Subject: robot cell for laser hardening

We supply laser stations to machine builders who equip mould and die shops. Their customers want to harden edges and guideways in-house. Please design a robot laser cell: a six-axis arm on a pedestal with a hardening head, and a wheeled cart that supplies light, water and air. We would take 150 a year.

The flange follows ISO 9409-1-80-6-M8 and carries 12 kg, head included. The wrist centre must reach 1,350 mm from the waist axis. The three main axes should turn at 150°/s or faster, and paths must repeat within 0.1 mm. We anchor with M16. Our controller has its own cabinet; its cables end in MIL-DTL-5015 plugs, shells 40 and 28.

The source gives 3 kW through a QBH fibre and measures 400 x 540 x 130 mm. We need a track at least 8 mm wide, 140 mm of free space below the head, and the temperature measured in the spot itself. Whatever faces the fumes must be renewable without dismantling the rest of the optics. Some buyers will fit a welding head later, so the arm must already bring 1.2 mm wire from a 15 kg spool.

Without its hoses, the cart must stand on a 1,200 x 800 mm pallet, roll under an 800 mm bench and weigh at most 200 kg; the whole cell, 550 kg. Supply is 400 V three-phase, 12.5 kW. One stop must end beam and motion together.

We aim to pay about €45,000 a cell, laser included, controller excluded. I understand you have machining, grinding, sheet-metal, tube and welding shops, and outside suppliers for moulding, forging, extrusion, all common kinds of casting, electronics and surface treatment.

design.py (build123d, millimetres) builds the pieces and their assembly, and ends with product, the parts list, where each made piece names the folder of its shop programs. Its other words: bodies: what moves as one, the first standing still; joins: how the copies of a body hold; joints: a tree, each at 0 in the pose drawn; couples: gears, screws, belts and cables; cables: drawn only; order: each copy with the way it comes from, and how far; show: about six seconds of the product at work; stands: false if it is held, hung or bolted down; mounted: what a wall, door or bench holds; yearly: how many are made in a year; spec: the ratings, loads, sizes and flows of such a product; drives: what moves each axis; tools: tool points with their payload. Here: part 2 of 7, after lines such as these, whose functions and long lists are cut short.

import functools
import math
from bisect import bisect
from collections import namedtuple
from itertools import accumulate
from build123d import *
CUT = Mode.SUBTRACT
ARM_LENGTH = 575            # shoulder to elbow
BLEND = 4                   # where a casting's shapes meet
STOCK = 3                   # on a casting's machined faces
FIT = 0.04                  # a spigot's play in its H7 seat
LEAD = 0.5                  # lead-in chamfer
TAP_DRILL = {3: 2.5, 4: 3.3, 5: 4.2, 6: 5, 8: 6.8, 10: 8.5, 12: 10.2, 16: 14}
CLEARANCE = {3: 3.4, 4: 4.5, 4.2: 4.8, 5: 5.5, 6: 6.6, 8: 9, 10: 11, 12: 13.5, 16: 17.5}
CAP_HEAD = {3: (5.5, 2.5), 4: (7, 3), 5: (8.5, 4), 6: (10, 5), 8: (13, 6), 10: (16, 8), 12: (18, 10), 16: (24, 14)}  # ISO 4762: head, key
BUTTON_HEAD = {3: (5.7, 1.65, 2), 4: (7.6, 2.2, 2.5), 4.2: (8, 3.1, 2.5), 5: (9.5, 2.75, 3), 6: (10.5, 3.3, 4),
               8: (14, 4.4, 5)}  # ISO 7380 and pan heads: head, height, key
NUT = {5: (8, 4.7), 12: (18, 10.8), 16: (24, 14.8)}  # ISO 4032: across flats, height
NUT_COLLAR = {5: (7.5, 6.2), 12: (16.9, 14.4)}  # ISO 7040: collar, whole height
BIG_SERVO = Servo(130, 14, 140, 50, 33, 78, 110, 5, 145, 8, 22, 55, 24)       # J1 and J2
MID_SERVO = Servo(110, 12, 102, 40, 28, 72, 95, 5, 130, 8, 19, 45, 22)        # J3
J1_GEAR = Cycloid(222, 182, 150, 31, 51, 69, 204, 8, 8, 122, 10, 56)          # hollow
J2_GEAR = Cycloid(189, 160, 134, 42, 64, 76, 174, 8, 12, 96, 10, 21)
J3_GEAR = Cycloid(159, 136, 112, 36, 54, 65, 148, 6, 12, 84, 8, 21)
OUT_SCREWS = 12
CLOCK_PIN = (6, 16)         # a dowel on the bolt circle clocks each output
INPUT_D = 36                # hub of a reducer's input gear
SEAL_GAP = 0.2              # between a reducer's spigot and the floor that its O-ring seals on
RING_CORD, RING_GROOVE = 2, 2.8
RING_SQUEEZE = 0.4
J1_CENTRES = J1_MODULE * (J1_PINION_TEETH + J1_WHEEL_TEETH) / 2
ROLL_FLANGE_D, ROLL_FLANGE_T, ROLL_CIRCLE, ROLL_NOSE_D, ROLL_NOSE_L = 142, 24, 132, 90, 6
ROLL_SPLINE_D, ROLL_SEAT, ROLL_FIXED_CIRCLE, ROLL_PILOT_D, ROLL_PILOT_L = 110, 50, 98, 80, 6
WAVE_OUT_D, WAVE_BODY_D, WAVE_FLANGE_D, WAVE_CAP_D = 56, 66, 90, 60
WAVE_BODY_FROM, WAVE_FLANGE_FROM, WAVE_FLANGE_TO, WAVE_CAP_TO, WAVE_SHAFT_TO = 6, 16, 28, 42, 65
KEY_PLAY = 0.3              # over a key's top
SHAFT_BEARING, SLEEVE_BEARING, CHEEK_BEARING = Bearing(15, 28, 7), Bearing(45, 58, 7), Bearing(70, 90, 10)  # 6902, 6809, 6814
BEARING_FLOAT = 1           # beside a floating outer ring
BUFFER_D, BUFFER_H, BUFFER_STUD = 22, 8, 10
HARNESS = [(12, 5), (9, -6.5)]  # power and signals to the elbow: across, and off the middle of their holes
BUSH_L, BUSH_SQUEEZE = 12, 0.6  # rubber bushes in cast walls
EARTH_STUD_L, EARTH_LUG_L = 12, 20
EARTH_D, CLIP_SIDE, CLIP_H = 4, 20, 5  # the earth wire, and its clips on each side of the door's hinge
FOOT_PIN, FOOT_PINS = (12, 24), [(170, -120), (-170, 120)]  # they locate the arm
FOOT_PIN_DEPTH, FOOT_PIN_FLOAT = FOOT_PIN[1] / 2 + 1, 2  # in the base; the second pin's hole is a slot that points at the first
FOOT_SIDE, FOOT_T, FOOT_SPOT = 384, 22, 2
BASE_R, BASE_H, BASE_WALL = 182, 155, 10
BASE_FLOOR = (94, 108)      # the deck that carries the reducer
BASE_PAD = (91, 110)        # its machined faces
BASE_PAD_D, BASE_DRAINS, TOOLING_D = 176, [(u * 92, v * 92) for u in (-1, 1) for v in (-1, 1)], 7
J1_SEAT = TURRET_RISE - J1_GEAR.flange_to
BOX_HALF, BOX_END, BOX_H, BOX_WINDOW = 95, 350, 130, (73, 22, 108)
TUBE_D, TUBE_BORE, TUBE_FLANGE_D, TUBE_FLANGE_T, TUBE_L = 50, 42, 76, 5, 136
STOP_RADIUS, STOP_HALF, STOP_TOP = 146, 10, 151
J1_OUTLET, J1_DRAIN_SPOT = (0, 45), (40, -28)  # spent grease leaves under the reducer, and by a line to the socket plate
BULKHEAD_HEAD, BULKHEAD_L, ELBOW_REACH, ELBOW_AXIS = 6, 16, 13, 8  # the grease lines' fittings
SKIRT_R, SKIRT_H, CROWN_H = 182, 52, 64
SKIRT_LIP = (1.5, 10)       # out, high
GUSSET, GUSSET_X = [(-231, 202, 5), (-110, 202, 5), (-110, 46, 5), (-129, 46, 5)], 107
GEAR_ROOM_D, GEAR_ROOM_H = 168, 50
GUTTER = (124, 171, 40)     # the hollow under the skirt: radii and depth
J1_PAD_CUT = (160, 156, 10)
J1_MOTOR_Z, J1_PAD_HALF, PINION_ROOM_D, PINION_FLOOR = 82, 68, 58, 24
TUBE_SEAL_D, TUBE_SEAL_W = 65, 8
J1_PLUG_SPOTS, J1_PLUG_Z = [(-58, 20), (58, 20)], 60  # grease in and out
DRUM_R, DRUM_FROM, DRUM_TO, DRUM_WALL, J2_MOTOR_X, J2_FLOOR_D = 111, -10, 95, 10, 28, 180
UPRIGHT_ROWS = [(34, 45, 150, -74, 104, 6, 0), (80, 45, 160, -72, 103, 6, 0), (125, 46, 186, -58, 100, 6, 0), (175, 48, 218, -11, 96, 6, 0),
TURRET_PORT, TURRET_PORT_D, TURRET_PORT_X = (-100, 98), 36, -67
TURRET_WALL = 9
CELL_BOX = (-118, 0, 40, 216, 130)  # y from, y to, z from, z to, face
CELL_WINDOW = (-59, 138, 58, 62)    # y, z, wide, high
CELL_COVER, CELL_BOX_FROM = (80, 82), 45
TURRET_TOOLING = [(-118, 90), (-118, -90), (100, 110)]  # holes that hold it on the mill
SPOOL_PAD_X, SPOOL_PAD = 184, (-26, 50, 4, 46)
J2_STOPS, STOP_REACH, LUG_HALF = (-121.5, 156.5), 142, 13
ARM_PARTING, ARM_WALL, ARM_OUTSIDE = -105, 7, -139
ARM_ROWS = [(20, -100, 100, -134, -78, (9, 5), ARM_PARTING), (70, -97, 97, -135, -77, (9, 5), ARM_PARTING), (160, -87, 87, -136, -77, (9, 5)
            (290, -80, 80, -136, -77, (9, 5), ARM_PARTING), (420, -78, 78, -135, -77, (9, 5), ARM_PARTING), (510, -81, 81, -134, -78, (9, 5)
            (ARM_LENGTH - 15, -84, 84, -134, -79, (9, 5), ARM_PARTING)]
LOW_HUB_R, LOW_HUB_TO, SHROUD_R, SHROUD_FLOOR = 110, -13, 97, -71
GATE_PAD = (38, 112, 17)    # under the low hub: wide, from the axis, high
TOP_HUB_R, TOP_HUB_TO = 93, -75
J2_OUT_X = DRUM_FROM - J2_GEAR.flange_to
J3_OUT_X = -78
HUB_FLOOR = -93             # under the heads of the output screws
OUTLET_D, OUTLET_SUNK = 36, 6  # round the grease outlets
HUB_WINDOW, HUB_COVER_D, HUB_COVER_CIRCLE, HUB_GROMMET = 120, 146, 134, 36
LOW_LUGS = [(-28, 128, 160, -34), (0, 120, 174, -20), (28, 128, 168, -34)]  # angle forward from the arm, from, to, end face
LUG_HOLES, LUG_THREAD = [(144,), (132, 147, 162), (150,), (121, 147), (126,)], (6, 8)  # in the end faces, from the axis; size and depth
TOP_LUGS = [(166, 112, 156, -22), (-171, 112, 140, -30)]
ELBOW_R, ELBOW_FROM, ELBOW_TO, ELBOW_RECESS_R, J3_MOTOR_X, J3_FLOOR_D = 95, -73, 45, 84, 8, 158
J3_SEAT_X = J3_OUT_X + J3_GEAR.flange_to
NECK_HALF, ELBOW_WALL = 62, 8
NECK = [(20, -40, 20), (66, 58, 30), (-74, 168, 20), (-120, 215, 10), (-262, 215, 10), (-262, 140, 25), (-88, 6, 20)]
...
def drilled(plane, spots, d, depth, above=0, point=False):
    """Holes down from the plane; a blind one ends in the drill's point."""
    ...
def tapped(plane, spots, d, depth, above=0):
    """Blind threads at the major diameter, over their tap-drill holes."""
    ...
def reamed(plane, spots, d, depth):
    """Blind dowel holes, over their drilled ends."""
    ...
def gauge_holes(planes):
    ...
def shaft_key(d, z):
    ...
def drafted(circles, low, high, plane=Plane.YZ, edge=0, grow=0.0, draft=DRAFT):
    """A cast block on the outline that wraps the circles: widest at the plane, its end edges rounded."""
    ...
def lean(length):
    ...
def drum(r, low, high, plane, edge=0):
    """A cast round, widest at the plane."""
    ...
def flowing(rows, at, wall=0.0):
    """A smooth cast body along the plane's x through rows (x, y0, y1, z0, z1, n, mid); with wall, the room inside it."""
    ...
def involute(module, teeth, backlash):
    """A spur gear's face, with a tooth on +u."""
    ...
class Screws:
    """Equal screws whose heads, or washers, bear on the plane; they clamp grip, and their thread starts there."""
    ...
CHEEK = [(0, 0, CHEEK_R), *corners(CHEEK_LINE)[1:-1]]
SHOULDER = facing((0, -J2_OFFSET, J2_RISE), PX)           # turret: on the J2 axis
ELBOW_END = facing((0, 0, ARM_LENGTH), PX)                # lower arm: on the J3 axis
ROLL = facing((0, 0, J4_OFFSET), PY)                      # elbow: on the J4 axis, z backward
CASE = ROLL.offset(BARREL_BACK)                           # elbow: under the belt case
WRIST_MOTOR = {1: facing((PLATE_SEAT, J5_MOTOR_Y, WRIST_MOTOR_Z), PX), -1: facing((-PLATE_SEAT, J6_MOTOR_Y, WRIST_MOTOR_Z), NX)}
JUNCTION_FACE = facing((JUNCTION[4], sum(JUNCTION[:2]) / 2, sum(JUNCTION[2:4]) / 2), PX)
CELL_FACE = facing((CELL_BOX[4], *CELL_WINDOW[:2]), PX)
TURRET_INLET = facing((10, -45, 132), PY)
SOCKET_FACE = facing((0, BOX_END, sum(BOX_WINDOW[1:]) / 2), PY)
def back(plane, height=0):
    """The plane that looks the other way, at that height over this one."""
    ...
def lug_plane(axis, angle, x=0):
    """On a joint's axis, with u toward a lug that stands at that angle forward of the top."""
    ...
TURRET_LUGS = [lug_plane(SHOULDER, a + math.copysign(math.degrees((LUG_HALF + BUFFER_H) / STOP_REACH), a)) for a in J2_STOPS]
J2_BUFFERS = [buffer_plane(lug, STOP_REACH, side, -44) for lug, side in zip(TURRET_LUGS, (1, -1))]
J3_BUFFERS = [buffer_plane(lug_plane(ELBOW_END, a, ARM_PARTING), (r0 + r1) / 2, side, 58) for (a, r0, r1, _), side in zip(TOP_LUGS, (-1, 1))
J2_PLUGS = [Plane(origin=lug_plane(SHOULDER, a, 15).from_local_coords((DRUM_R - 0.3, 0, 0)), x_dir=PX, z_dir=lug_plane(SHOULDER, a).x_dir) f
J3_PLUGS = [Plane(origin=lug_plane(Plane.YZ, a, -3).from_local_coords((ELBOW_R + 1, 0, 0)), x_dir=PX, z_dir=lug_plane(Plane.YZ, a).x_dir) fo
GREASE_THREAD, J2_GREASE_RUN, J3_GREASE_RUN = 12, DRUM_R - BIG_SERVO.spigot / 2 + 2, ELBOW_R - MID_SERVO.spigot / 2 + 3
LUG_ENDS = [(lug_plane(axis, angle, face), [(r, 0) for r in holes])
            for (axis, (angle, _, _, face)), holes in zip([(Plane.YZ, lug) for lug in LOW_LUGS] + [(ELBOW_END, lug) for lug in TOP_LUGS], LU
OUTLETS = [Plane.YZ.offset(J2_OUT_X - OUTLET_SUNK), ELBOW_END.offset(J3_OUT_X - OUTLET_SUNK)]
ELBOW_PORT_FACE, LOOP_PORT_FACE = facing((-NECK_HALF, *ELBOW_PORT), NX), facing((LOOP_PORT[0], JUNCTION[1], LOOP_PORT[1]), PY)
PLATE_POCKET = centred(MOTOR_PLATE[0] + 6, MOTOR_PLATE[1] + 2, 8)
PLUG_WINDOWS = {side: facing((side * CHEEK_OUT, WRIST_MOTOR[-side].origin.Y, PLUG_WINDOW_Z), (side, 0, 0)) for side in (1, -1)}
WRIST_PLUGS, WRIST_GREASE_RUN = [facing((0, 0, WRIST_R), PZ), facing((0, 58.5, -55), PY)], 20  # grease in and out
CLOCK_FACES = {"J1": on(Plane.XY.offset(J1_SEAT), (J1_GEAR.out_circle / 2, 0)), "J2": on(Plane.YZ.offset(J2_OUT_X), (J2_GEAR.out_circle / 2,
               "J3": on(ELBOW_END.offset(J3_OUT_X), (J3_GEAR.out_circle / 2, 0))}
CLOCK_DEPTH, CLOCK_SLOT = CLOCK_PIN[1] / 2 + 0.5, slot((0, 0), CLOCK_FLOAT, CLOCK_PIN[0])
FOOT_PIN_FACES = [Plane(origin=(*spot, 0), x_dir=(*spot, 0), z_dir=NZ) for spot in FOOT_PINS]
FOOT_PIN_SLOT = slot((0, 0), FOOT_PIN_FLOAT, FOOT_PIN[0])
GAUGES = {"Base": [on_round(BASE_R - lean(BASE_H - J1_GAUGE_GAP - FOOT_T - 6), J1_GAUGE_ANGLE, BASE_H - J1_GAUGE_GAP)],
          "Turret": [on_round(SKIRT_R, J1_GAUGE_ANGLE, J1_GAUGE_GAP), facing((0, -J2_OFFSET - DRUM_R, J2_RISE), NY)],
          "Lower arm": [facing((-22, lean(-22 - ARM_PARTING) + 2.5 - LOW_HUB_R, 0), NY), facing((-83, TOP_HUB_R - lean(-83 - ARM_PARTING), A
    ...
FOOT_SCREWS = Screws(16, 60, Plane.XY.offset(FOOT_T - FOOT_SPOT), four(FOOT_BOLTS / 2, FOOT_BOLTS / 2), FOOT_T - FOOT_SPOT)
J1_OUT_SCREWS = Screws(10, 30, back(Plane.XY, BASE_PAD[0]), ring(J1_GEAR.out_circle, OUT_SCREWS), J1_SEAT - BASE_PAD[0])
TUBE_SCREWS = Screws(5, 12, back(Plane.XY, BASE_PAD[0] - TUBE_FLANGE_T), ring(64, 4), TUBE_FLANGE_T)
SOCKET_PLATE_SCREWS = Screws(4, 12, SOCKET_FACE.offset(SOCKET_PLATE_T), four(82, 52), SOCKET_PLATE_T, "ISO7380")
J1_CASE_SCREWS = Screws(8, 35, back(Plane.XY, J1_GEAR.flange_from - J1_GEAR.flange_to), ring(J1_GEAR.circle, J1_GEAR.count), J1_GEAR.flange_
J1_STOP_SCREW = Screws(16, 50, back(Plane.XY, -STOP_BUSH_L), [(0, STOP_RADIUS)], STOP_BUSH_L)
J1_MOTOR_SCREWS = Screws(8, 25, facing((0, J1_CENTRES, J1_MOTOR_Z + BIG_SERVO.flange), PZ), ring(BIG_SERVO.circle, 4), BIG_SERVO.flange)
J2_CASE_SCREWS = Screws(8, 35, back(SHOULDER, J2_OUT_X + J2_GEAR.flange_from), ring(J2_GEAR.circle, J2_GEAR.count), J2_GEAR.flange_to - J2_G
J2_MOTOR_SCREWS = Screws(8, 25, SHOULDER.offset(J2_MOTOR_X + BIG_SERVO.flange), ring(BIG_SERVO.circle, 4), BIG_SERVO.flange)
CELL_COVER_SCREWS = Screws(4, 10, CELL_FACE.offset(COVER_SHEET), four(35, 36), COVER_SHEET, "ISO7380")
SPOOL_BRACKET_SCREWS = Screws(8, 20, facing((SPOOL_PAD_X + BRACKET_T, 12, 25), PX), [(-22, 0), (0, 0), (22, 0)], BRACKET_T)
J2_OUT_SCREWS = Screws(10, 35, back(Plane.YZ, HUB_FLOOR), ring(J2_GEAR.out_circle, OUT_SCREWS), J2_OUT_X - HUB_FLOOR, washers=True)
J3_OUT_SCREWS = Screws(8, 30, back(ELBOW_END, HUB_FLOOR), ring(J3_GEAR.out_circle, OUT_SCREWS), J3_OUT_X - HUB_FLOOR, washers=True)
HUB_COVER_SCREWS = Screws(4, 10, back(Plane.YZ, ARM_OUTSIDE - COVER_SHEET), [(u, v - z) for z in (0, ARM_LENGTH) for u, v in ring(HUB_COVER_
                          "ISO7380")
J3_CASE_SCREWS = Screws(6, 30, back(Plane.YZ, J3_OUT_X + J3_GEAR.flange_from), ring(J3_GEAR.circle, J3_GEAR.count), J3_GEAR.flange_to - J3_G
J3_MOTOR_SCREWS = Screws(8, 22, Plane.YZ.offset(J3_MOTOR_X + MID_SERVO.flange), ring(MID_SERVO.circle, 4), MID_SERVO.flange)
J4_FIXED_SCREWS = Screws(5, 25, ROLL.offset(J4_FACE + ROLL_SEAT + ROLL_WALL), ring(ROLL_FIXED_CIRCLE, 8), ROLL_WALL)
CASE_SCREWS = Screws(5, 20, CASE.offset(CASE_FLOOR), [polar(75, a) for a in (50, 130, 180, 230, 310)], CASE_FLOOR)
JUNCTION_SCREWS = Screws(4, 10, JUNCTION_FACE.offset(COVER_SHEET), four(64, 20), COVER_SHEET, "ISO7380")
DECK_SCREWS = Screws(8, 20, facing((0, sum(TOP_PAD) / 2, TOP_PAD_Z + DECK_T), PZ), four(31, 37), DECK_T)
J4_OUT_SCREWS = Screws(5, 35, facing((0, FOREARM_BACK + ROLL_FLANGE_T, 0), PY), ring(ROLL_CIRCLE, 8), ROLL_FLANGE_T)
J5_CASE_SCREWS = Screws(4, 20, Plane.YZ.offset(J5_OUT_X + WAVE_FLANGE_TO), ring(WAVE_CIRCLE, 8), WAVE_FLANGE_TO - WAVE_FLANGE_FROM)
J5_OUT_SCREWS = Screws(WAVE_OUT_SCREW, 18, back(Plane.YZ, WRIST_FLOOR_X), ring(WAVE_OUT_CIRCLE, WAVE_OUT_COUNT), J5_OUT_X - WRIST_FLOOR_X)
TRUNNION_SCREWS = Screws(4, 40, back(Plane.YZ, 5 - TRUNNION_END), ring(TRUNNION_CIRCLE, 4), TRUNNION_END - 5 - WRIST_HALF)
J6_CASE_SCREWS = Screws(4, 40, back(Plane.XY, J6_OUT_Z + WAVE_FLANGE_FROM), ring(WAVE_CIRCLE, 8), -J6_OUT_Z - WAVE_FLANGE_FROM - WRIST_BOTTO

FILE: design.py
PLATE_SCREWS = {side: Screws(5, 16, plane.offset(MOTOR_PLATE[2]), four(*PLATE_SLOTS), MOTOR_PLATE[2], "ISO7380") for side, plane in WRIST_MOTOR.items()}
COVER_SCREWS = {side: Screws(4, 16, facing((side * (CHEEK_OUT + 8), 0, 0), (side, 0, 0)), [(y, side * z) for y, z in COVER_SPOTS[side]], 8) for side in (1, -1)}


def grease_way(planes, depth):
    """M8 plug holes that go on into a reducer's grease room."""
    for plane in planes:
        drilled(plane, [(0, 0)], 8, GREASE_THREAD, above=2)
        drilled(plane, [(0, 0)], TAP_DRILL[8], depth)


# ======================================================================== Castings
def faced(plane, area, height=0):
    """Takes the stock off a casting's face."""
    prism(area, height, height + 3 * STOCK, plane, CUT)


# Each *_casting gives the outside and the cored rooms, with stock on the faces that are machined.
def base_casting():
    bottom = Plane.XY.offset(-STOCK)
    wall = BASE_R - BASE_WALL
    with BuildPart() as outside:
        # Foot, drum, socket box and eight ribs
        add(drafted(corners(centred(FOOT_SIDE, FOOT_SIDE, 28)), 0, FOOT_T + STOCK, bottom, edge=3, grow=lean(STOCK)))
        turned([(0, 10), (BASE_R + 6, 10), (BASE_R + 5.7, FOOT_T - 2), (BASE_R, FOOT_T + 6, 8), (BASE_R - lean(BASE_H - FOOT_T - 6 + STOCK), BASE_H + STOCK),
                (0, BASE_H + STOCK)])
        add(drafted(corners(oblong(-BOX_HALF - 2, BOX_HALF + 2, 100, BOX_END + 4 + STOCK, 12)), 0, BOX_H + STOCK, bottom, edge=6, grow=lean(STOCK)))
        for angle in (a + b for a in range(45, 360, 90) for b in (-11, 11)):
            rib = Plane(origin=(0, 0, 0), x_dir=(*polar(1, angle), 0), z_dir=(*polar(1, angle - 90), 0))
            add(Solid.make_loft([rib * Wire.make_polygon([(170, z, -w), (r, z, -w), (r, z, w), (170, z, w)]) for z, r, w in ((15, 222, 6), (66, 176, 4))], ruled=True))
        # The well of the reducer, and the lug that stops J1
        turned([(0, BASE_PAD[1] + STOCK), (82, BASE_PAD[1] + STOCK), (90, BASE_FLOOR[1]), (wall - 5, BASE_FLOOR[1], 6), (wall - 3.4, BASE_H + 6), (0, BASE_H + 6)],
               mode=CUT)
        add(drafted(corners(oblong(-STOP_HALF - 1, STOP_HALF + 1, STOP_RADIUS - 14, wall + 2, 5)), 0, STOP_TOP - 100, Plane.XY.offset(100), edge=2))
    with BuildPart() as room:
        # Cable room under the deck, and its way to the sockets
        turned([(0, -40), (wall - 2, -40), (wall + 0.5, -3), (wall - 2, BASE_FLOOR[0], 8), (90, BASE_FLOOR[0]), (82, BASE_PAD[0] - STOCK), (0, BASE_PAD[0] - STOCK)])
        prism(oblong(-BOX_HALF + 9, BOX_HALF - 9, -BASE_FLOOR[0] + 6, -10, 8), 100, 200, facing((0, 0, 0), PY))
        prism(oblong(-BOX_HALF + 9, BOX_HALF - 9, -BOX_H + 9, -10, 8), 192, BOX_END - 14, facing((0, 0, 0), PY))
        prism(oblong(-BOX_WINDOW[0], BOX_WINDOW[0], -BOX_WINDOW[2], -BOX_WINDOW[1], 12), BOX_END - 20, BOX_END + 45, facing((0, 0, 0), PY))
    return outside.part, [room.part]


def make_base():
    outside, rooms = base_casting()
    with BuildPart() as base:
        add(outside)
        add(rooms, mode=CUT)
        faced(back(Plane.XY), centred(2 * FOOT_SIDE, 2 * FOOT_SIDE))
        faced(Plane.XY, disc(FOOT_SIDE), BASE_H)
        faced(Plane.XY, disc(BASE_PAD_D), BASE_PAD[1])
        faced(back(Plane.XY, BASE_PAD[0]), disc(BASE_PAD_D))
        faced(SOCKET_FACE, centred(260, 200))
        drilled(Plane.XY.offset(BASE_FLOOR[1]), BASE_DRAINS, TOOLING_D, BASE_FLOOR[1] - BASE_FLOOR[0])
        seat(Plane.XY.offset(BASE_PAD[1]), (pilot(J1_GEAR.carrier), BASE_PAD[1] - J1_SEAT), (TUBE_D, 30))
        seat(back(Plane.XY, BASE_PAD[0]), (TUBE_D, 2), lead=2 * LEAD)
        FOOT_SCREWS.clear(sunk=3)
        J1_OUT_SCREWS.clear()
        TUBE_SCREWS.tap()
        SOCKET_PLATE_SCREWS.tap()
        reamed(FOOT_PIN_FACES[0], [(0, 0)], FOOT_PIN[0], FOOT_PIN_DEPTH)
        prism(FOOT_PIN_SLOT, -FOOT_PIN_DEPTH, 0, FOOT_PIN_FACES[1], CUT)
        prism(CLOCK_SLOT, -CLOCK_DEPTH, 0, CLOCK_FACES["J1"], CUT)
        drilled(Plane.XY.offset(J1_SEAT), [J1_OUTLET], 8, J1_SEAT - BASE_PAD[0])
        gauge_holes(GAUGES["Base"])
    return base.part


def turret_casting():
    y0, y1, z0, z1, face = CELL_BOX
    with BuildPart() as outside:
        # Skirt, upright and shoulder drum
        turned([(0, -STOCK), (SKIRT_R + SKIRT_LIP[0], -STOCK), (SKIRT_R + SKIRT_LIP[0], SKIRT_LIP[1], 3), (SKIRT_R, SKIRT_LIP[1] + 4, 3), (SKIRT_R, SKIRT_H - 3, 12),
                (SKIRT_R - 42, SKIRT_H + 5, 80), (0, CROWN_H)])
        add(flowing(UPRIGHT_ROWS, UPWARD))
        add(drum(DRUM_R, DRUM_FROM - STOCK, DRUM_TO, SHOULDER, edge=2))
        # Gusset under the drum, and battery box with the pad of its cover
        add(drafted(corners(GUSSET), 0, GUSSET_X, edge=3))
        add(drafted(corners(oblong(y0 - 3, y1 + 3, z0, z1 + 3, 10)), 0, face - CELL_BOX_FROM - 3, Plane.YZ.offset(CELL_BOX_FROM), edge=4))
        add(drafted(corners(centred(CELL_COVER[0] + 8, CELL_COVER[1] + 8, 7)), 0, 4 + STOCK, CELL_FACE.offset(-4)))
        add(drafted(corners(oblong(y0 - 4, -47, z0, z1 + 4, 10)), 0, CELL_BOX_FROM + 1, Plane.YZ))
        # Pads of the J1 motor and of the spool, lugs of the J2 buffers
        add(drafted(corners(oblong(J1_CENTRES - J1_PAD_HALF - 1, J1_CENTRES + J1_PAD_HALF - 2, 30, J1_MOTOR_Z + STOCK + 2, 5)), -J1_PAD_HALF, J1_PAD_HALF, edge=3))
        add(drafted(corners(oblong(SPOOL_PAD[0] - 1, SPOOL_PAD[1] + 1, *SPOOL_PAD[2:], 6)), 0, SPOOL_PAD_X - 150 + STOCK, Plane.YZ.offset(150)))
        for lug in TURRET_LUGS:
            add(drafted(corners(oblong(DRUM_R + 4, STOP_REACH + 16, -LUG_HALF - 1, LUG_HALF + 1, 5)), -58, 14, lug, edge=3))
        # Recess and pilot of the J2 motor
        turned([(0, J2_MOTOR_X + 3), (DRUM_R - DRUM_WALL - 4.5, J2_MOTOR_X + 3, 4), (DRUM_R - DRUM_WALL - 1, face + 12), (0, face + 12)], SHOULDER, CUT)
        turned([(0, -30), (BIG_SERVO.spigot / 2 - 3, -30), (BIG_SERVO.spigot / 2 - 4.5, 0), (BIG_SERVO.spigot / 2 - 3, 40), (0, 40)], SHOULDER, CUT)
    with BuildPart() as under:
        # Gutter, gear room and pinion room, with bosses left in
        turned([(0, -45), (GUTTER[1] + 1, -45), (GUTTER[1] - 1, GUTTER[2], 8), (GUTTER[0] + 1, GUTTER[2], 8), (GUTTER[0], -STOCK), (GEAR_ROOM_D / 2 + 1, -STOCK),
                (GEAR_ROOM_D / 2, GEAR_ROOM_H - 2, 4), (0, GEAR_ROOM_H - 2)])
        prism([disc(40, (0, -STOP_RADIUS)), outline(oblong(150, 190, *SPOOL_PAD[:2], 6))], -STOCK, 60, mode=CUT)
        prism(disc(PINION_ROOM_D + 20, (0, J1_CENTRES + 22)).cut(disc(GEAR_ROOM_D + 8)).faces(), -STOCK, 60, mode=CUT)
        prism(disc(PINION_ROOM_D - 2 * STOCK, (0, J1_CENTRES)), PINION_FLOOR + STOCK, J1_MOTOR_Z + 40)
    with BuildPart() as room:
        # Cable room, open to the battery box and to the far side
        add(flowing([(68, 45, 155, -70, 103, 6, 0), (125, 46, 183, -54, 100, 6, 0), (168, 48, 210, -13, 96, 6, 0)], UPWARD, TURRET_WALL))
        prism(oblong(y0 + 9, y1 - 9, 74, 176, 8), 54, face - 12, Plane.YZ)
        prism(centred(*CELL_WINDOW[2:], 8), -14, 40, CELL_FACE)
        prism(disc(TURRET_PORT_D, TURRET_PORT), -105, 0, Plane.YZ)
    return outside.part, [under.part, room.part]


def make_turret():
    outside, rooms = turret_casting()
    motor = facing((0, J1_CENTRES, J1_MOTOR_Z), PZ)
    with BuildPart() as turret:
        add(outside)
        add(rooms, mode=CUT)
        faced(back(Plane.XY), disc(3 * SKIRT_R))
        faced(motor, centred(*J1_PAD_CUT))
        faced(back(SHOULDER, DRUM_FROM), disc(2 * DRUM_R + 3))
        faced(CELL_FACE, centred(CELL_COVER[0] + 10, CELL_COVER[1] + 10))
        faced(Plane.YZ, outline(oblong(*SPOOL_PAD), 3), SPOOL_PAD_X)
        drilled(Plane.XY.offset(SKIRT_H + 8), TURRET_TOOLING, TOOLING_D, SKIRT_H + 8 - GUTTER[2])
        seat(back(Plane.XY), (pilot(J1_GEAR.body), J1_GEAR.length - J1_GEAR.flange_to + SEAL_GAP), (GEAR_ROOM_D - 8, GEAR_ROOM_H),
             (TUBE_SEAL_D, GEAR_ROOM_H + TUBE_SEAL_W), (TUBE_D + 2, CROWN_H + 2))
        seat(motor, (pilot(BIG_SERVO.spigot), BIG_SERVO.pilot + 2), (PINION_ROOM_D, J1_MOTOR_Z - PINION_FLOOR))
        seat(back(SHOULDER, DRUM_FROM), (pilot(J2_GEAR.body), J2_GEAR.length - J2_GEAR.flange_to + SEAL_GAP))
        faced(SHOULDER, disc(J2_FLOOR_D), J2_MOTOR_X)
        seat(SHOULDER.offset(J2_MOTOR_X), (pilot(BIG_SERVO.spigot), J2_MOTOR_X))
        for screws in (J1_CASE_SCREWS, J1_STOP_SCREW, J1_MOTOR_SCREWS, J2_CASE_SCREWS, J2_MOTOR_SCREWS, CELL_COVER_SCREWS, SPOOL_BRACKET_SCREWS):
            screws.tap()
        for plane in J2_BUFFERS:
            tapped(plane, [(0, 0)], 6, BUFFER_STUD + 2)
        drilled(TURRET_INLET, [(0, 0)], TURRET_PORT_D, 14, above=3)
        drilled(Plane.XY.offset(J1_PLUG_Z), J1_PLUG_SPOTS, 8, J1_PLUG_Z - GEAR_ROOM_H, above=3)
        grease_way(J2_PLUGS, J2_GREASE_RUN)
        gauge_holes(GAUGES["Turret"])
    return turret.part


def lower_arm_casting():
    parting = [Plane.YZ.offset(ARM_PARTING), ELBOW_END.offset(ARM_PARTING)]
    with BuildPart() as outside:
        # Beam and two hubs; the low hub shrouds its reducer
        add(flowing(ARM_ROWS, UPWARD))
        for plane, r, face in zip(parting, (LOW_HUB_R, TOP_HUB_R), (LOW_HUB_TO, TOP_HUB_TO + STOCK)):
            low, high, step = ARM_OUTSIDE - ARM_PARTING, face - ARM_PARTING, 56
            rim = [(r - lean(step), step, 2), (r - lean(step) - 2.5, step + 3, 2), (r - lean(high) - 2.5, high, 1.5)] if high > step else [(r - lean(high), high)]
            turned([(0, low - STOCK), (HUB_COVER_D / 2 + 2 - STOCK / 2, low - STOCK), (HUB_COVER_D / 2 + 3.5, low + 3), (r - lean(low + 3), low + 3, 12), (r, 0), *rim,
                    (0, high)], plane)
            fillet(outside.edges(Select.NEW), BLEND)
        # Stop lugs, and the pad that takes the gate
        for axis, lugs in ((Plane.YZ, LOW_LUGS), (ELBOW_END, TOP_LUGS)):
            for angle, r0, r1, face in lugs:
                add(drafted(corners(oblong(r0 - 1, r1 + 1, -LUG_HALF - 1, LUG_HALF + 1, 5)), 0, face - ARM_PARTING, lug_plane(axis, angle, ARM_PARTING), edge=2))
                if abs(polar(r1, angle)[1]) < LOW_HUB_R / 2:  # the others stand on the arm's rounded edges
                    fillet(outside.edges(Select.NEW), BLEND)
        add(drafted(corners(centred(GATE_PAD[0], 16, 3, (0, 8 - STOCK - GATE_PAD[1]))), -8, GATE_PAD[2], parting[0]))
        floor = SHROUD_FLOOR + 2
        turned([(0, floor), (SHROUD_R - 1.6, floor, 3), (SHROUD_R, LOW_HUB_TO + 1), (0, LOW_HUB_TO + 1)], Plane.YZ, CUT)
        for plane in OUTLETS:
            turned([(0, 0), (OUTLET_D / 2 - 1, 0, 2), (OUTLET_D / 2 + 1, 20), (0, 20)], plane, CUT)
    with BuildPart() as room:
        # Hollow from hub to hub, for the harness
        add(flowing([(112, -92, 92, *ARM_ROWS[1][3:]), *ARM_ROWS[2:5], (ARM_LENGTH - 96, -79, 79, *ARM_ROWS[5][3:])], UPWARD, ARM_WALL))
        for z in (96, ARM_LENGTH - 84):
            prism(centred(21, 76, 8, at=(HUB_FLOOR - 15, 0)), z - 34, z + 34)
        for plane, r in ((Plane.YZ, LOW_HUB_R), (ELBOW_END, TOP_HUB_R)):
            turned([(0, ARM_OUTSIDE - 35), (HUB_WINDOW / 2 - 1, ARM_OUTSIDE - 35), (HUB_WINDOW / 2, ARM_OUTSIDE + 16, 3), (r - 10, ARM_OUTSIDE + 16, 6),
                    (r - 10, HUB_FLOOR - 3, 6), (0, HUB_FLOOR - 3)], plane)
    return outside.part, [room.part]


def make_lower_arm():
    outside, rooms = lower_arm_casting()
    with BuildPart() as arm:
        add(outside)
        add(rooms, mode=CUT)
        for plane in (Plane.YZ, ELBOW_END):
            faced(back(plane, ARM_OUTSIDE), disc(HUB_COVER_D + 20))
        faced(ELBOW_END, disc(2 * TOP_HUB_R + 6), TOP_HUB_TO)
        faced(back(Plane.XY, -GATE_PAD[1]), centred(60, 80, at=(ARM_PARTING, 0)))
        faced(Plane.YZ, disc(J2_GEAR.body + 6), SHROUD_FLOOR)
        seat(Plane.YZ.offset(SHROUD_FLOOR), (pilot(J2_GEAR.carrier), SHROUD_FLOOR - J2_OUT_X))
        seat(ELBOW_END.offset(TOP_HUB_TO), (pilot(J3_GEAR.carrier), TOP_HUB_TO - J3_OUT_X))
        for screws in (J2_OUT_SCREWS, J3_OUT_SCREWS):
            screws.clear(sunk=4)
        HUB_COVER_SCREWS.tap()
        for plane, spots in LUG_ENDS:
            tapped(plane, spots, *LUG_THREAD)
        for plane in OUTLETS:
            drilled(plane, [(0, 0)], 8, plane.origin.X - HUB_FLOOR + STOCK)
        for plane in J3_BUFFERS:
            tapped(plane, [(0, 0)], 6, BUFFER_STUD + 2)
        for axis in ("J2", "J3"):
            prism(CLOCK_SLOT, -CLOCK_DEPTH, 0, CLOCK_FACES[axis], CUT)
        gauge_holes(GAUGES["Lower arm"])
    return arm.part


def elbow_casting():
    y0, y1, z0, z1, face = JUNCTION
    wall_back = J4_FACE + ROLL_SEAT + ROLL_WALL
    with BuildPart() as outside:
        # Elbow drum, neck and roll barrel
        add(drum(ELBOW_R + 1, ELBOW_FROM - STOCK, ELBOW_TO, Plane.YZ, edge=2))
        add(drafted(corners(NECK), -NECK_HALF, ELBOW_TO - 4, edge=7))
        fillet(outside.edges(Select.NEW), 1.5 * BLEND)
        turned([(0, BARREL_FRONT - STOCK), (BARREL_R - 1, BARREL_FRONT - STOCK), (BARREL_R + 1, BARREL_FRONT + 46, 20), (BARREL_R - 1, BARREL_FRONT + 70, 20),
                (BARREL_R - 1, BARREL_BACK + STOCK), (0, BARREL_BACK + STOCK)], ROLL)
        # Mast pad, junction box, bosses and the zero mark
        add(drafted(corners(oblong(TOP_PAD[0], TOP_PAD[1], 270, TOP_PAD_Z + 1.5 + STOCK, 5)), -TOP_PAD_HALF, TOP_PAD_HALF, edge=3))
        add(drafted(corners(oblong(y0 - 2, y1 + 2, z0 - 2, z1 + 2, 8)), 0, face + STOCK, edge=2))
        add(drafted(corners([(-176, 106, 5), (-176, 52, 6), (-160, 38, 6), (-106, 38, 6), (-106, 106, 5)]), 0, 68, edge=4))
        add(drafted(corners(oblong(-2, 58, 66, 110, 5)), 0, 44, edge=2))
        add(drafted(corners(oblong(-7, 7, -122, -80, 5)), -14, 0, edge=2))
        # Stop lugs, square to the buffers of J3
        flank = LUG_HALF + 1 + BUFFER_H - lean(ARM_PARTING)
        for (angle, r0, r1, _), stop, side in zip(TOP_LUGS, J3_STOPS, (-1, 1)):
            lug = [((r0 + r1) / 2 + u, side * (flank + v), r) for u, v, r in STOP_LUG]
            add(drafted(corners(lug), STOP_LUG_X, 0, lug_plane(Plane.YZ, angle - stop), edge=2))
        # Recesses of the J3 motor and reducer, and the pilot between them
        turned([(0, J3_MOTOR_X + 3), (ELBOW_RECESS_R - 1, J3_MOTOR_X + 3, 3), (ELBOW_RECESS_R + 0.5, 80), (0, 80)], Plane.YZ, CUT)
        turned([(0, J3_SEAT_X - 3), (J3_GEAR.flange / 2 - 4, J3_SEAT_X - 3, 3), (J3_GEAR.flange / 2 - 2, -90), (0, -90)], Plane.YZ, CUT)
        turned([(0, -50), (MID_SERVO.spigot / 2 - 3, -50), (MID_SERVO.spigot / 2 - 4.5, 0), (MID_SERVO.spigot / 2 - 3, 40), (0, 40)], Plane.YZ, CUT)
    with BuildPart() as room:
        # Bore of the barrel, and the cable room in the neck
        turned([(0, BARREL_FRONT - 40), (NOSE_BORE / 2 - 4, BARREL_FRONT - 40), (NOSE_BORE / 2 - 4, J4_FACE + ROLL_SEAT - 3, 3),
                (ROLL_PILOT_D / 2 - 4, J4_FACE + ROLL_SEAT - 3), (ROLL_PILOT_D / 2 - 4, wall_back + 2),
                (BARREL_BORE, wall_back + 2, 4), (BARREL_BORE, BARREL_BACK + STOCK), (BARREL_R + 2, BARREL_BACK + STOCK), (BARREL_R + 2, BARREL_BACK + 70),
                (0, BARREL_BACK + 70)], ROLL)
        prism([(-198, 190, 6), (-198, 104, 8), (-112, 36, 8), (-48, 92, 8), (-52, 128, 8), (-124, 128, 8), (-124, 190, 6)], -NECK_HALF + ELBOW_WALL,
              ELBOW_TO - 4 - ELBOW_WALL, Plane.YZ)
        prism(centred(*JUNCTION_WINDOW, 8), 27 - face, 40, JUNCTION_FACE)
    return outside.part, [room.part]

def make_elbow_housing():
    outside, rooms = elbow_casting()
    with BuildPart() as elbow:
        add(outside)
        add(rooms, mode=CUT)
        faced(back(Plane.YZ, ELBOW_FROM), disc(2 * ELBOW_R + 6))
        faced(Plane.YZ, disc(J3_FLOOR_D), J3_MOTOR_X)
        faced(JUNCTION_FACE, centred(JUNCTION[1] - JUNCTION[0] + 8, JUNCTION[3] - JUNCTION[2] + 8))
        faced(back(ROLL, BARREL_FRONT), disc(2 * BARREL_R + 4))
        faced(CASE, disc(2 * BARREL_R + 3))
        faced(Plane.XY, centred(120, 130, at=(0, sum(TOP_PAD) / 2)), TOP_PAD_Z)
        seat(back(Plane.YZ, ELBOW_FROM), (J3_GEAR.flange + 3, J3_SEAT_X - ELBOW_FROM))
        seat(back(Plane.YZ, J3_SEAT_X), (pilot(J3_GEAR.body), J3_GEAR.length - J3_GEAR.flange_to + SEAL_GAP))
        seat(Plane.YZ.offset(J3_MOTOR_X), (MID_SERVO.spigot, 30))
        seat(back(ROLL, BARREL_FRONT), (NOSE_BORE, J4_FACE + ROLL_SEAT - BARREL_FRONT))
        seat(back(ROLL, J4_FACE + ROLL_SEAT), (ROLL_PILOT_D, ROLL_WALL + 4))
        seat(CASE, (2 * BARREL_BORE + 4, CASE_SPIGOT + 1))
        J4_FIXED_SCREWS.clear(sunk=3)
        for screws in (J3_CASE_SCREWS, J3_MOTOR_SCREWS, CASE_SCREWS, JUNCTION_SCREWS, DECK_SCREWS):
            screws.tap()
        drilled(ELBOW_PORT_FACE, [(0, 0)], HUB_GROMMET, ELBOW_WALL + 1, above=1)
        drilled(LOOP_PORT_FACE, [(0, 0)], LOOP_PORT_D, 38, above=4)
        grease_way(J3_PLUGS, J3_GREASE_RUN)
        gauge_holes(GAUGES["Elbow housing"])
    return elbow.part


def forearm_casting():
    roll = facing((0, FOREARM_BACK, 0), PY)
    with BuildPart() as outside:
        # Back, belly and roll boss
        add(drafted(CHEEK, -CHEEK_OUT - STOCK, CHEEK_OUT + STOCK, grow=lean(CHEEK_OUT)))
        add(flowing(BELLY_ROWS, BACKWARD))
        fillet(outside.edges(Select.NEW), 2 * BLEND)
        turned([(0, STOCK), (BARREL_R - 1, STOCK), (BARREL_R - 2, -BOSS_L + 4, 6), (50, -BOSS_L - 14), (0, -BOSS_L - 14)], roll)
        for side in (1, -1):
            # Lightening pocket under the cover
            pocket = drafted(corners(CHEEK_POCKET), CHEEK_IN + 2 - CHEEK_OUT, 0, Plane.YZ.offset(CHEEK_OUT + 6), edge=4)
            add(pocket if side > 0 else pocket.mirror(Plane.YZ), mode=CUT)
    with BuildPart() as room:
        # Room of the wrist motors, with their windows and the cable bore
        prism(HUMP_ROOM, 21 - PLATE_SEAT, PLATE_SEAT - 21, Plane.YZ)
        add(flowing([(FORK_DEPTH + 12, -18, 42, -59, 59, 4.2, 0), *BELLY_ROWS[2:4], (FOREARM_BACK - BOSS_L, -54, 50, -67, 67, 4.2, 0)], BACKWARD, FOREARM_WALL))
        prism(disc(FOREARM_BORE), -BOSS_L - 10, 45, roll)
        for plane in WRIST_MOTOR.values():
            prism(centred(MOTOR_WINDOW[0] - 6, MOTOR_WINDOW[1] - 6, 8), -30, 45, plane)
    with BuildPart() as fork:
        # Gap of the fork, and the J5 bores
        prism([(-CHEEK_IN, -110), (CHEEK_IN, -110), (CHEEK_IN, FORK_DEPTH, 30), (-CHEEK_IN, FORK_DEPTH, 30)], -150, 150)
        turned(stepped([(CHEEK_BEARING.outside - 5 - 2 * STOCK, -CHEEK_OUT - 30, 0), (WAVE_BODY_D - 2 * STOCK, 0, CHEEK_IN + 10 + STOCK),
                        (WAVE_FLANGE_D + 2 - 2 * STOCK, CHEEK_IN + 10 + STOCK, CHEEK_OUT + 30)]), Plane.YZ)
    return outside.part, [fork.part, room.part]


def make_forearm():
    outside, rooms = forearm_casting()
    with BuildPart() as forearm:
        add(outside)
        add(rooms, mode=CUT)
        for side in (1, -1):
            faced(facing((side * CHEEK_OUT, 0, 0), (side, 0, 0)), disc(3 * FOREARM_BACK))
        faced(facing((0, FOREARM_BACK, 0), PY), disc(2 * BARREL_R + 4))
        seat(facing((0, FOREARM_BACK, 0), PY), (ROLL_NOSE_D, ROLL_NOSE_L + 1))
        seat(facing((0, FOREARM_BACK - ROLL_NOSE_L - 1, 0), PY), (GUIDE_COLLAR_D, GUIDE_SEAT - ROLL_NOSE_L - 1))
        seat(Plane.YZ.offset(CHEEK_OUT), (WAVE_FLANGE_D + 2, CHEEK_OUT - J5_OUT_X - WAVE_FLANGE_FROM))
        seat(Plane.YZ.offset(J5_OUT_X + WAVE_FLANGE_FROM), (WAVE_BODY_D, 14))
        # The reducer fixes J5 along its axis; the cheek bearing's outer ring floats.
        seat(back(Plane.YZ, -CHEEK_OUT), (CHEEK_BEARING.outside, CHEEK_OUT - CHEEK_BEARING_X + BEARING_FLOAT), (CHEEK_BEARING.outside - 5, CHEEK_OUT - CHEEK_IN + 1))
        for side, plane in WRIST_MOTOR.items():
            prism(PLATE_POCKET, 0, 10, plane, CUT)
            prism(centred(*MOTOR_WINDOW, 5), -24, 0, plane, CUT)
            prism(centred(*PLUG_WINDOW, 10), -PLUG_WALL, 0, PLUG_WINDOWS[side], CUT)
            PLATE_SCREWS[side].tap()
            COVER_SCREWS[side].tap()
        J4_OUT_SCREWS.tap()
        J5_CASE_SCREWS.tap(through=12)
        gauge_holes(GAUGES["Forearm"])
    return forearm.part


def cover_shell(side, wall):
    """The outside of a forearm cover, or with wall its inside; it lies on +x."""
    slope, start = math.tan(math.radians(COVER_DRAFT)), BULGE_FROM[side]
    joint = Plane.YZ.offset(CHEEK_OUT - STOCK)
    with BuildPart() as bulge:
        add(drafted(CHEEK, 0, COVER_BULGE - wall - CHEEK_OUT + STOCK, joint, edge=5 - wall / 2, grow=STOCK * slope - wall, draft=COVER_DRAFT))
        ramp = [(COVER_FACE - wall - 14, start + wall / 4 - 30), (COVER_BULGE - wall + 5, start + wall / 4 + 51), (200, start), (200, -90), (50, -90), (50, start - 30)]
        prism(ramp, -120, 140, mode=CUT)
    with BuildPart() as shell:
        add(drafted(CHEEK, 0, COVER_FACE - wall - CHEEK_OUT + STOCK, joint, edge=5 - wall / 2, grow=STOCK * slope - wall, draft=COVER_DRAFT))
        add(bulge.part)
    return shell.part


def to_rim(spot, radii):
    """The circles of a shape that flares from a cover's screw out to its rim."""
    edge = wrap(CHEEK).outer_wire().closest_points(spot)[0]
    return [(*spot, radii[0]), (edge.X, edge.Y, radii[1])]


def cover_notches(side):
    return [wrap(to_rim(spot, COVER_NOTCH)) for spot in COVER_SPOTS[side]]


def cover_casting(side):
    with BuildPart() as inside:
        add(cover_shell(side, COVER_WALL))
        for spot in COVER_SPOTS[side]:
            add(drafted(to_rim(spot, COVER_BOSS), CHEEK_OUT - COVER_BULGE - 6, 0, Plane.YZ.offset(COVER_BULGE + 1)), mode=CUT)
    outside, *rooms = (shape if side > 0 else shape.mirror(Plane.YZ) for shape in (cover_shell(side, 0), inside.part))
    return outside, rooms


def forearm_cover(side):
    outside, rooms = cover_casting(side)
    with BuildPart() as cover:
        add(outside)
        add(rooms, mode=CUT)
        faced(facing((side * CHEEK_OUT, 0, 0), (-side, 0, 0)), disc(3 * FOREARM_BACK))
        prism(cover_notches(side), *sorted((side * (CHEEK_OUT + COVER_SCREWS[side].grip), side * COVER_BULGE)), Plane.YZ, CUT)
        COVER_SCREWS[side].clear()
    return cover.part


def make_left_cover():
    return forearm_cover(1)


def make_right_cover():
    return forearm_cover(-1)


def wrist_casting():
    with BuildPart() as outside:
        add(drum(WRIST_R, -WRIST_HALF + 3, WRIST_HALF - 3, Plane.YZ, edge=9))
        add(flowing([*WRIST_ROWS[:-1], (WRIST_BOTTOM + STOCK, *WRIST_ROWS[-1][1:])], DOWNWARD))
        fillet(outside.edges(Select.NEW), 1.5 * BLEND)
        add(drum(48, -WRIST_HALF - STOCK, WRIST_HALF + STOCK, Plane.YZ))
        add(drafted(WRIST_PAD, -WRIST_PAD_HALF, WRIST_PAD_HALF, edge=2))
    with BuildPart() as room:
        # Room of the mitre gears
        turned([(0, -100), (CARTRIDGE_D / 2 - 3, -100), (CARTRIDGE_D / 2 - 3, -43, 2), (52, -43, 6), (52, WRIST_FLOOR_X - 2, 6), (0, WRIST_FLOOR_X - 2)], Plane.YZ)
        turned([(0, -130), (CARTRIDGE_D / 2 - 3, -130), (CARTRIDGE_D / 2 - 3, 19 - WRIST_BOTTOM, 2), (42, 19 - WRIST_BOTTOM, 6), (42, -20), (0, -20)])
    return outside.part, [room.part]


def make_wrist_body():
    outside, rooms = wrist_casting()
    with BuildPart() as wrist:
        add(outside)
        add(rooms, mode=CUT)
        for plane in (Plane.YZ.offset(WRIST_HALF), back(Plane.YZ, -WRIST_HALF), back(Plane.XY, -WRIST_BOTTOM)):
            faced(plane, disc(2 * WRIST_R + 8))
        seat(Plane.YZ.offset(WRIST_HALF), (WAVE_OUT_D, WRIST_HALF - J5_OUT_X))
        seat(back(Plane.YZ, -WRIST_HALF), (CARTRIDGE_D, 20))
        seat(back(Plane.XY, -WRIST_BOTTOM), (CARTRIDGE_D, 22))
        J5_OUT_SCREWS.clear(sunk=3)
        TRUNNION_SCREWS.tap()
        J6_CASE_SCREWS.tap()
        grease_way(WRIST_PLUGS, WRIST_GREASE_RUN)
        gauge_holes(GAUGES["Wrist body"])
    return wrist.part


# ======================================================================== Standard parts
@functools.cache
def make_screw(standard, d, length):
    with BuildPart() as screw:
        shank = [(0, -length), (d / 2 - 0.12 * d, -length), (d / 2, 0.12 * d - length), (d / 2, 0)]
        if standard == "ISO4762":
            (head, key), high = CAP_HEAD[d], d
            turned(shank + [(head / 2, 0), (head / 2, 0.9 * d), (head / 2 - 0.1 * d, d), (0, d)])
        else:
            head, high, key = BUTTON_HEAD[d]
            turned(shank + [(head / 2, 0), (head / 2, 0.4 * high), (0.3 * head, high), (0, high)])
        prism(hexagon(key), 0.45 * high, high, mode=CUT)
    return screw.part


@functools.cache
def make_set_screw(d, length):
    with BuildPart() as screw:
        turned([(0, -length), (0.38 * d, -length), (d / 2, 0.12 * d - length), (d / 2, 0), (0, 0)])
        prism(hexagon(d / 2), -0.4 * length, 0, mode=CUT)
    return screw.part


@functools.cache
def make_nut(d):
    with BuildPart() as nut:
        prism(hexagon(NUT[d][0]), 0, NUT[d][1])
        prism(disc(d), 0, NUT[d][1], mode=CUT)
    return nut.part


@functools.cache
def make_lock_nut(d):
    with BuildPart() as nut:
        add(make_nut(d))
        turned(stepped([(NUT_COLLAR[d][0], NUT[d][1], NUT_COLLAR[d][1])], d))
    return nut.part


@functools.cache
def make_tube(outside, bore, length):
    with BuildPart() as tube:
        turned(stepped([(outside, 0, length)], bore))
    return tube.part


def make_stud(d, length):
    with BuildPart() as stud:
        prism(disc(d), -length, 0)
    return stud.part


def make_dowel(d, length):
    with BuildPart() as dowel:
        turned([(0, 0), (0.4 * d, 0), (d / 2, 0.1 * d), (d / 2, length - 0.1 * d), (0.4 * d, length), (0, length)])
    return dowel.part


def race(bearing):
    return round(bearing.bore + 0.32 * (bearing.outside - bearing.bore), 1)


def ball_track(bearing, play=0):
    """The balls of a floating bearing, as one ring"""
    return Pos(0, 0, bearing.width / 2) * Solid.make_torus(race(bearing) / 2, 0.15 * (bearing.outside - bearing.bore) - 0.6 + play)


def inner_ring(bearing, floating=False):
    with BuildPart() as inner:
        add(make_tube(race(bearing), bearing.bore, bearing.width))
        if floating:
            add(ball_track(bearing))
    return inner.part


def outer_ring(bearing, floating=False):
    with BuildPart() as outer:
        add(make_tube(bearing.outside, race(bearing) + 0.1, bearing.width))
        if floating:
            add(ball_track(bearing, 0.05), mode=CUT)
    return outer.part


@functools.cache
def make_o_ring(mean):
    with BuildPart() as o_ring:
        Torus(mean / 2, RING_CORD / 2)
    return o_ring.part


def ring_groove(mean, z, plane=Plane.XY):
    """The groove for an O-ring that seals on the face at z."""
    turned(stepped([(mean + RING_GROOVE, z - RING_CORD + RING_SQUEEZE, z + 1)], mean - RING_GROOVE), plane, CUT)


def shaft_groove(d, span):
    """The groove for an O-ring that seals in a bore."""
    turned(stepped([(d + 1, *span)], groove_root(d)), mode=CUT)


def groove_root(d):
    return d - 2 * (RING_CORD - RING_SQUEEZE)


def make_lip_seal(seal):
    """Its open side is z = 0."""
    lip, rim = seal.bore / 2, seal.outside / 2
    with BuildPart() as lip_seal:
        turned([(lip + 0.5, 0.5), (lip + 2, 0.5), (lip + 2, seal.width - 2), (rim - 1.2, seal.width - 2), (rim - 1.2, 0), (rim, 0), (rim, seal.width),
                (lip + 0.6, seal.width), (lip - 0.3, 1.8)])
    return lip_seal.part


@functools.cache
def make_key(d):
    """It lies as on its shaft."""
    with BuildPart() as key:
        shaft_key(d, 0)
    return key.part


def make_grease_elbow():
    """Push-in, for 6 tube; its branch points along +y."""
    with BuildPart() as elbow:
        turned([(2, -7), (4, -7), (4, 0), (5.5, 0), (5.5, ELBOW_AXIS + 6, 2), (0, ELBOW_AXIS + 6), (0, ELBOW_AXIS + 2), (2, ELBOW_AXIS + 2)])
        prism(disc(9.5, (0, -ELBOW_AXIS)), 3, ELBOW_REACH, facing((0, 0, 0), PY))
        prism(disc(4, (0, -ELBOW_AXIS)), 0, ELBOW_REACH, facing((0, 0, 0), PY), CUT)
    return elbow.part


def make_grease_bulkhead():
    """Its head stands on z = 0 and takes a plug; the line is pushed in at the other end."""
    with BuildPart() as bulkhead:
        prism(hexagon(19), 0, BULKHEAD_HEAD)
        prism(disc(16), -BULKHEAD_L, 0)
        turned(stepped([(4, -BULKHEAD_L, BULKHEAD_HEAD - GREASE_THREAD), (8, BULKHEAD_HEAD - GREASE_THREAD, BULKHEAD_HEAD)]), mode=CUT)
    return bulkhead.part


def make_buffer():
    with BuildPart() as buffer:
        turned([(0, -BUFFER_STUD), (3, -BUFFER_STUD), (3, 0), (BUFFER_D / 2, 0), (BUFFER_D / 2 - 1, BUFFER_H, 2), (0, BUFFER_H)])
    return buffer.part


def harness_holes():
    return [disc(d, (aside, 0)) for d, aside in HARNESS]


def make_grommet(hole, sheet, ways=None):
    """With ways, it is shut but for these, and grips its cables."""
    with BuildPart() as grommet:
        turned(stepped([(hole + 3, -sheet - 1.5, -sheet), (hole, -sheet, 0), (hole + 6, 0, 3)]))
        prism(ways or disc(hole - 9), -sheet - 1.5, 3, mode=CUT)
    return grommet.part


def make_bush(hole, ways=None):
    with BuildPart() as bush:
        prism(disc(hole + BUSH_SQUEEZE), -BUSH_L, 0)
        prism(ways or disc(hole - 5), -BUSH_L, 0, mode=CUT)
    return bush.part


def make_earth_stud():
    with BuildPart() as stud:
        turned(stepped([(8, 0, 1), (5, 1, EARTH_STUD_L)]))
    return stud.part


def make_earth_lug():
    """A ring terminal on the stud's collar; its barrel points along +y."""
    with BuildPart() as lug:
        prism(wrap([(0, 0, 5), (0, EARTH_LUG_L - 8, 2)]), 1, 2)
        prism(disc(5.3), 1, 2, mode=CUT)
        prism(disc(5, (0, -3.5)), EARTH_LUG_L - 10, EARTH_LUG_L, facing((0, 0, 0), PY))
    return lug.part


def make_cable_clip():
    """The wire runs along y."""
    with BuildPart() as clip:
        prism(centred(CLIP_SIDE, CLIP_SIDE, 2), 0, 2)
        prism(centred(EARTH_D + 4, 8), 2, CLIP_H + EARTH_D)
        prism(disc(EARTH_D, (0, -CLIP_H)), -5, 5, facing((0, 0, 0), PY), CUT)
    return clip.part


# ======================================================================== Servo motors: shaft along +z from the flange's face
def servo_outline(servo):
    """The square frame with its corners cut back for the screws."""
    half, clear = servo.frame / 2, servo.circle / 2 / math.sqrt(2) - CAP_HEAD[servo.screw][0] / 2 - 2.5
    corner = [(half, clear - 2, 1.5), (clear, clear, servo.screw * 0.8), (clear - 2, half, 1.5)]
    return [(u * c - v * s, u * s + v * c, r) for c, s in ((1, 0), (0, 1), (-1, 0), (0, -1)) for u, v, r in corner]


def servo_length(servo):
    return servo.stator + servo.brake + servo.cap


def servo_sockets(servo):
    """Power and encoder plugs; the wrist motors have theirs on the back."""
    if servo.rear:
        return [facing((u, 0, -servo_length(servo)), NZ) for u in (-12, 12)]
    return [facing((0, servo.frame / 2, servo.socket - servo.stator), PY), facing((0, servo.cap_d / 2, servo.cap / 2 - servo_length(servo)), PY)]


def plug(plane, d):
    turned([(0, -3), (d / 2, -3), (d / 2, 0.7 * d), (0.4 * d, 0.75 * d), (0.36 * d, d), (0, d)], plane)


def servo_ring(servo):
    return servo.spigot + 8


@functools.cache
def servo_stator(servo):
    with BuildPart() as stator:
        prism(centred(servo.frame, servo.frame, servo.screw), -servo.flange, 0)
        prism(servo_outline(servo), -servo.stator, -servo.flange)
        turned([(0, 0), (servo.spigot / 2 - FIT / 2, 0), (servo.spigot / 2 - FIT / 2, servo.pilot - LEAD), (servo.spigot / 2 - LEAD, servo.pilot), (0, servo.pilot)])
        turned(stepped([(0.5 * servo.frame + 1, -servo.stator, -servo.flange), (servo.shaft + 3.1, -servo.flange, servo.pilot)]), mode=CUT)
        drilled(Plane.XY, ring(servo.circle, 4), CLEARANCE[servo.screw], servo.flange)
        if servo.frame > 100:
            ring_groove(servo_ring(servo), 0)
            for side in (PX, NX, NY):
                prism([outline(centred(3, 0.55 * servo.stator, at=(u * servo.frame / 9, 0))) for u in range(-2, 3)], -1.5, 1,
                      facing(Vector(side) * servo.frame / 2 - Vector(0, 0, servo.stator / 2), side), CUT)
        if not servo.rear:
            plug(servo_sockets(servo)[0], servo.socket)
    return stator.part


@functools.cache
def servo_brake(servo):
    with BuildPart() as brake:
        prism(outline(servo_outline(servo), -0.6), -servo.stator - servo.brake, -servo.stator)
        chamfer(brake.edges().group_by(Axis.Z)[0], 0.6)
        prism(disc(servo.shaft * 0.7 + 0.1), -servo.stator - servo.brake, -servo.stator, mode=CUT)
        if servo.frame > 100:
            prism([disc(9, spot) for spot in ring(0.78 * servo.frame, 4)], -servo.stator - servo.brake - 4, -servo.stator - servo.brake)
    return brake.part


@functools.cache
def servo_encoder(servo):
    top, end = -servo.stator - servo.brake, -servo_length(servo)
    with BuildPart() as encoder:
        turned([(0, end), (servo.cap_d / 2, end, 4), (servo.cap_d / 2, top), (0, top)])
        prism(slot((0, 0), servo.cap_d / 5, servo.cap_d / 3), end, end + 1, mode=CUT)
        prism(disc(servo.shaft * 0.7 + 0.1), top - 11, top, mode=CUT)
        for plane in servo_sockets(servo)[not servo.rear:]:
            plug(plane, servo.socket * 0.8)
    return encoder.part


def key_of(servo):
    """ISO 773: width, and how far the key's top is from the axis."""
    return 6, servo.shaft / 2 + 2.5


@functools.cache
def servo_rotor(servo):
    with BuildPart() as rotor:
        turned(stepped([(servo.shaft * 0.7, -servo.stator - servo.brake - 10, 0.3 - servo.stator), (0.5 * servo.frame, 0.3 - servo.stator, -servo.flange - 0.3),
                        (servo.shaft + 3, -servo.flange - 0.3, servo.pilot + 1), (servo.shaft, servo.pilot + 1, servo.shaft_l)]))
        if servo.frame > 100:
            wide, top = key_of(servo)
            prism(oblong(0, top, -wide / 2, wide / 2), servo.pilot + 6, servo.shaft_l - 5)
            drilled(Plane.XY.offset(servo.shaft_l), [(0, 0)], 6, 16)
        else:
            shaft_key(servo.shaft, servo.shaft_l - 10)
    return rotor.part


# ======================================================================== Reducers: z from the output face toward the motor
def cycloid_ring(gear):
    return gear.body - 8


def output_ring(gear):
    """Inside the output's bolt circle."""
    return gear.out_circle - gear.out_screw - 6


@functools.cache
def cycloid_case(gear):
    with BuildPart() as case:
        turned([(gear.carrier / 2 + 0.1, 5), (gear.body / 2, 5), (gear.body / 2, gear.flange_from), (gear.flange / 2, gear.flange_from),
                (gear.flange / 2, gear.flange_to), (gear.body / 2 - FIT / 2, gear.flange_to),
                (gear.body / 2 - FIT / 2, gear.length - LEAD), (gear.body / 2 - LEAD, gear.length), (gear.carrier / 2 + 0.1, gear.length),
                (gear.carrier / 2 + 0.1, gear.length - 14.9),
                (gear.carrier / 2 + 5.1, gear.length - 14.9), (gear.carrier / 2 + 5.1, 19.9), (gear.carrier / 2 + 0.1, 19.9)])
        drilled(Plane.XY.offset(gear.flange_to), ring(gear.circle, gear.count), CLEARANCE[gear.screw], gear.flange_to - gear.flange_from)
        ring_groove(cycloid_ring(gear), gear.length + SEAL_GAP)
    return case.part


@functools.cache
def cycloid_carrier(gear):
    with BuildPart() as carrier:
        turned(stepped([(gear.carrier - FIT, 0, 20), (gear.carrier + 10, 20, gear.length - 15), (gear.carrier, gear.length - 15, gear.length - 1)], gear.bore))
        chamfer(carrier.edges().group_by(Axis.Z)[0].sort_by(SortBy.RADIUS)[-1], LEAD)
        if gear is J1_GEAR:
            turned(stepped([(76.1, 38.9, 45.1), (70.1, 45.1, gear.length)]), mode=CUT)
            prism(disc(8, J1_OUTLET), 0, gear.length, mode=CUT)
        else:
            prism(disc(INPUT_D + 1), 34, gear.length, mode=CUT)
        drilled(back(Plane.XY), ring(gear.out_circle, OUT_SCREWS), gear.out_screw, 20)
        drilled(back(Plane.XY), [(gear.out_circle / 2, 0)], CLOCK_PIN[0], CLOCK_PIN[1] / 2)
        ring_groove(output_ring(gear), 0, back(Plane.XY))
    return carrier.part


def input_gear(servo, reach):
    """The reducer's input gear on its motor's shaft; it ends reach from the motor's face."""
    wide, top = key_of(servo)
    with BuildPart() as gear:
        turned(stepped([(INPUT_D, servo.pilot + 1, servo.shaft_l + 5), (17, servo.shaft_l + 5, reach - 12)]))
        prism(involute(1.25, 14, 0.05), reach - 12, reach)
        prism([disc(servo.shaft), outline(oblong(0, top + KEY_PLAY, -wide / 2, wide / 2))], 0, servo.shaft_l + 0.5, mode=CUT)
        prism(disc(CLEARANCE[6]), 0, reach, mode=CUT)
    return gear.part
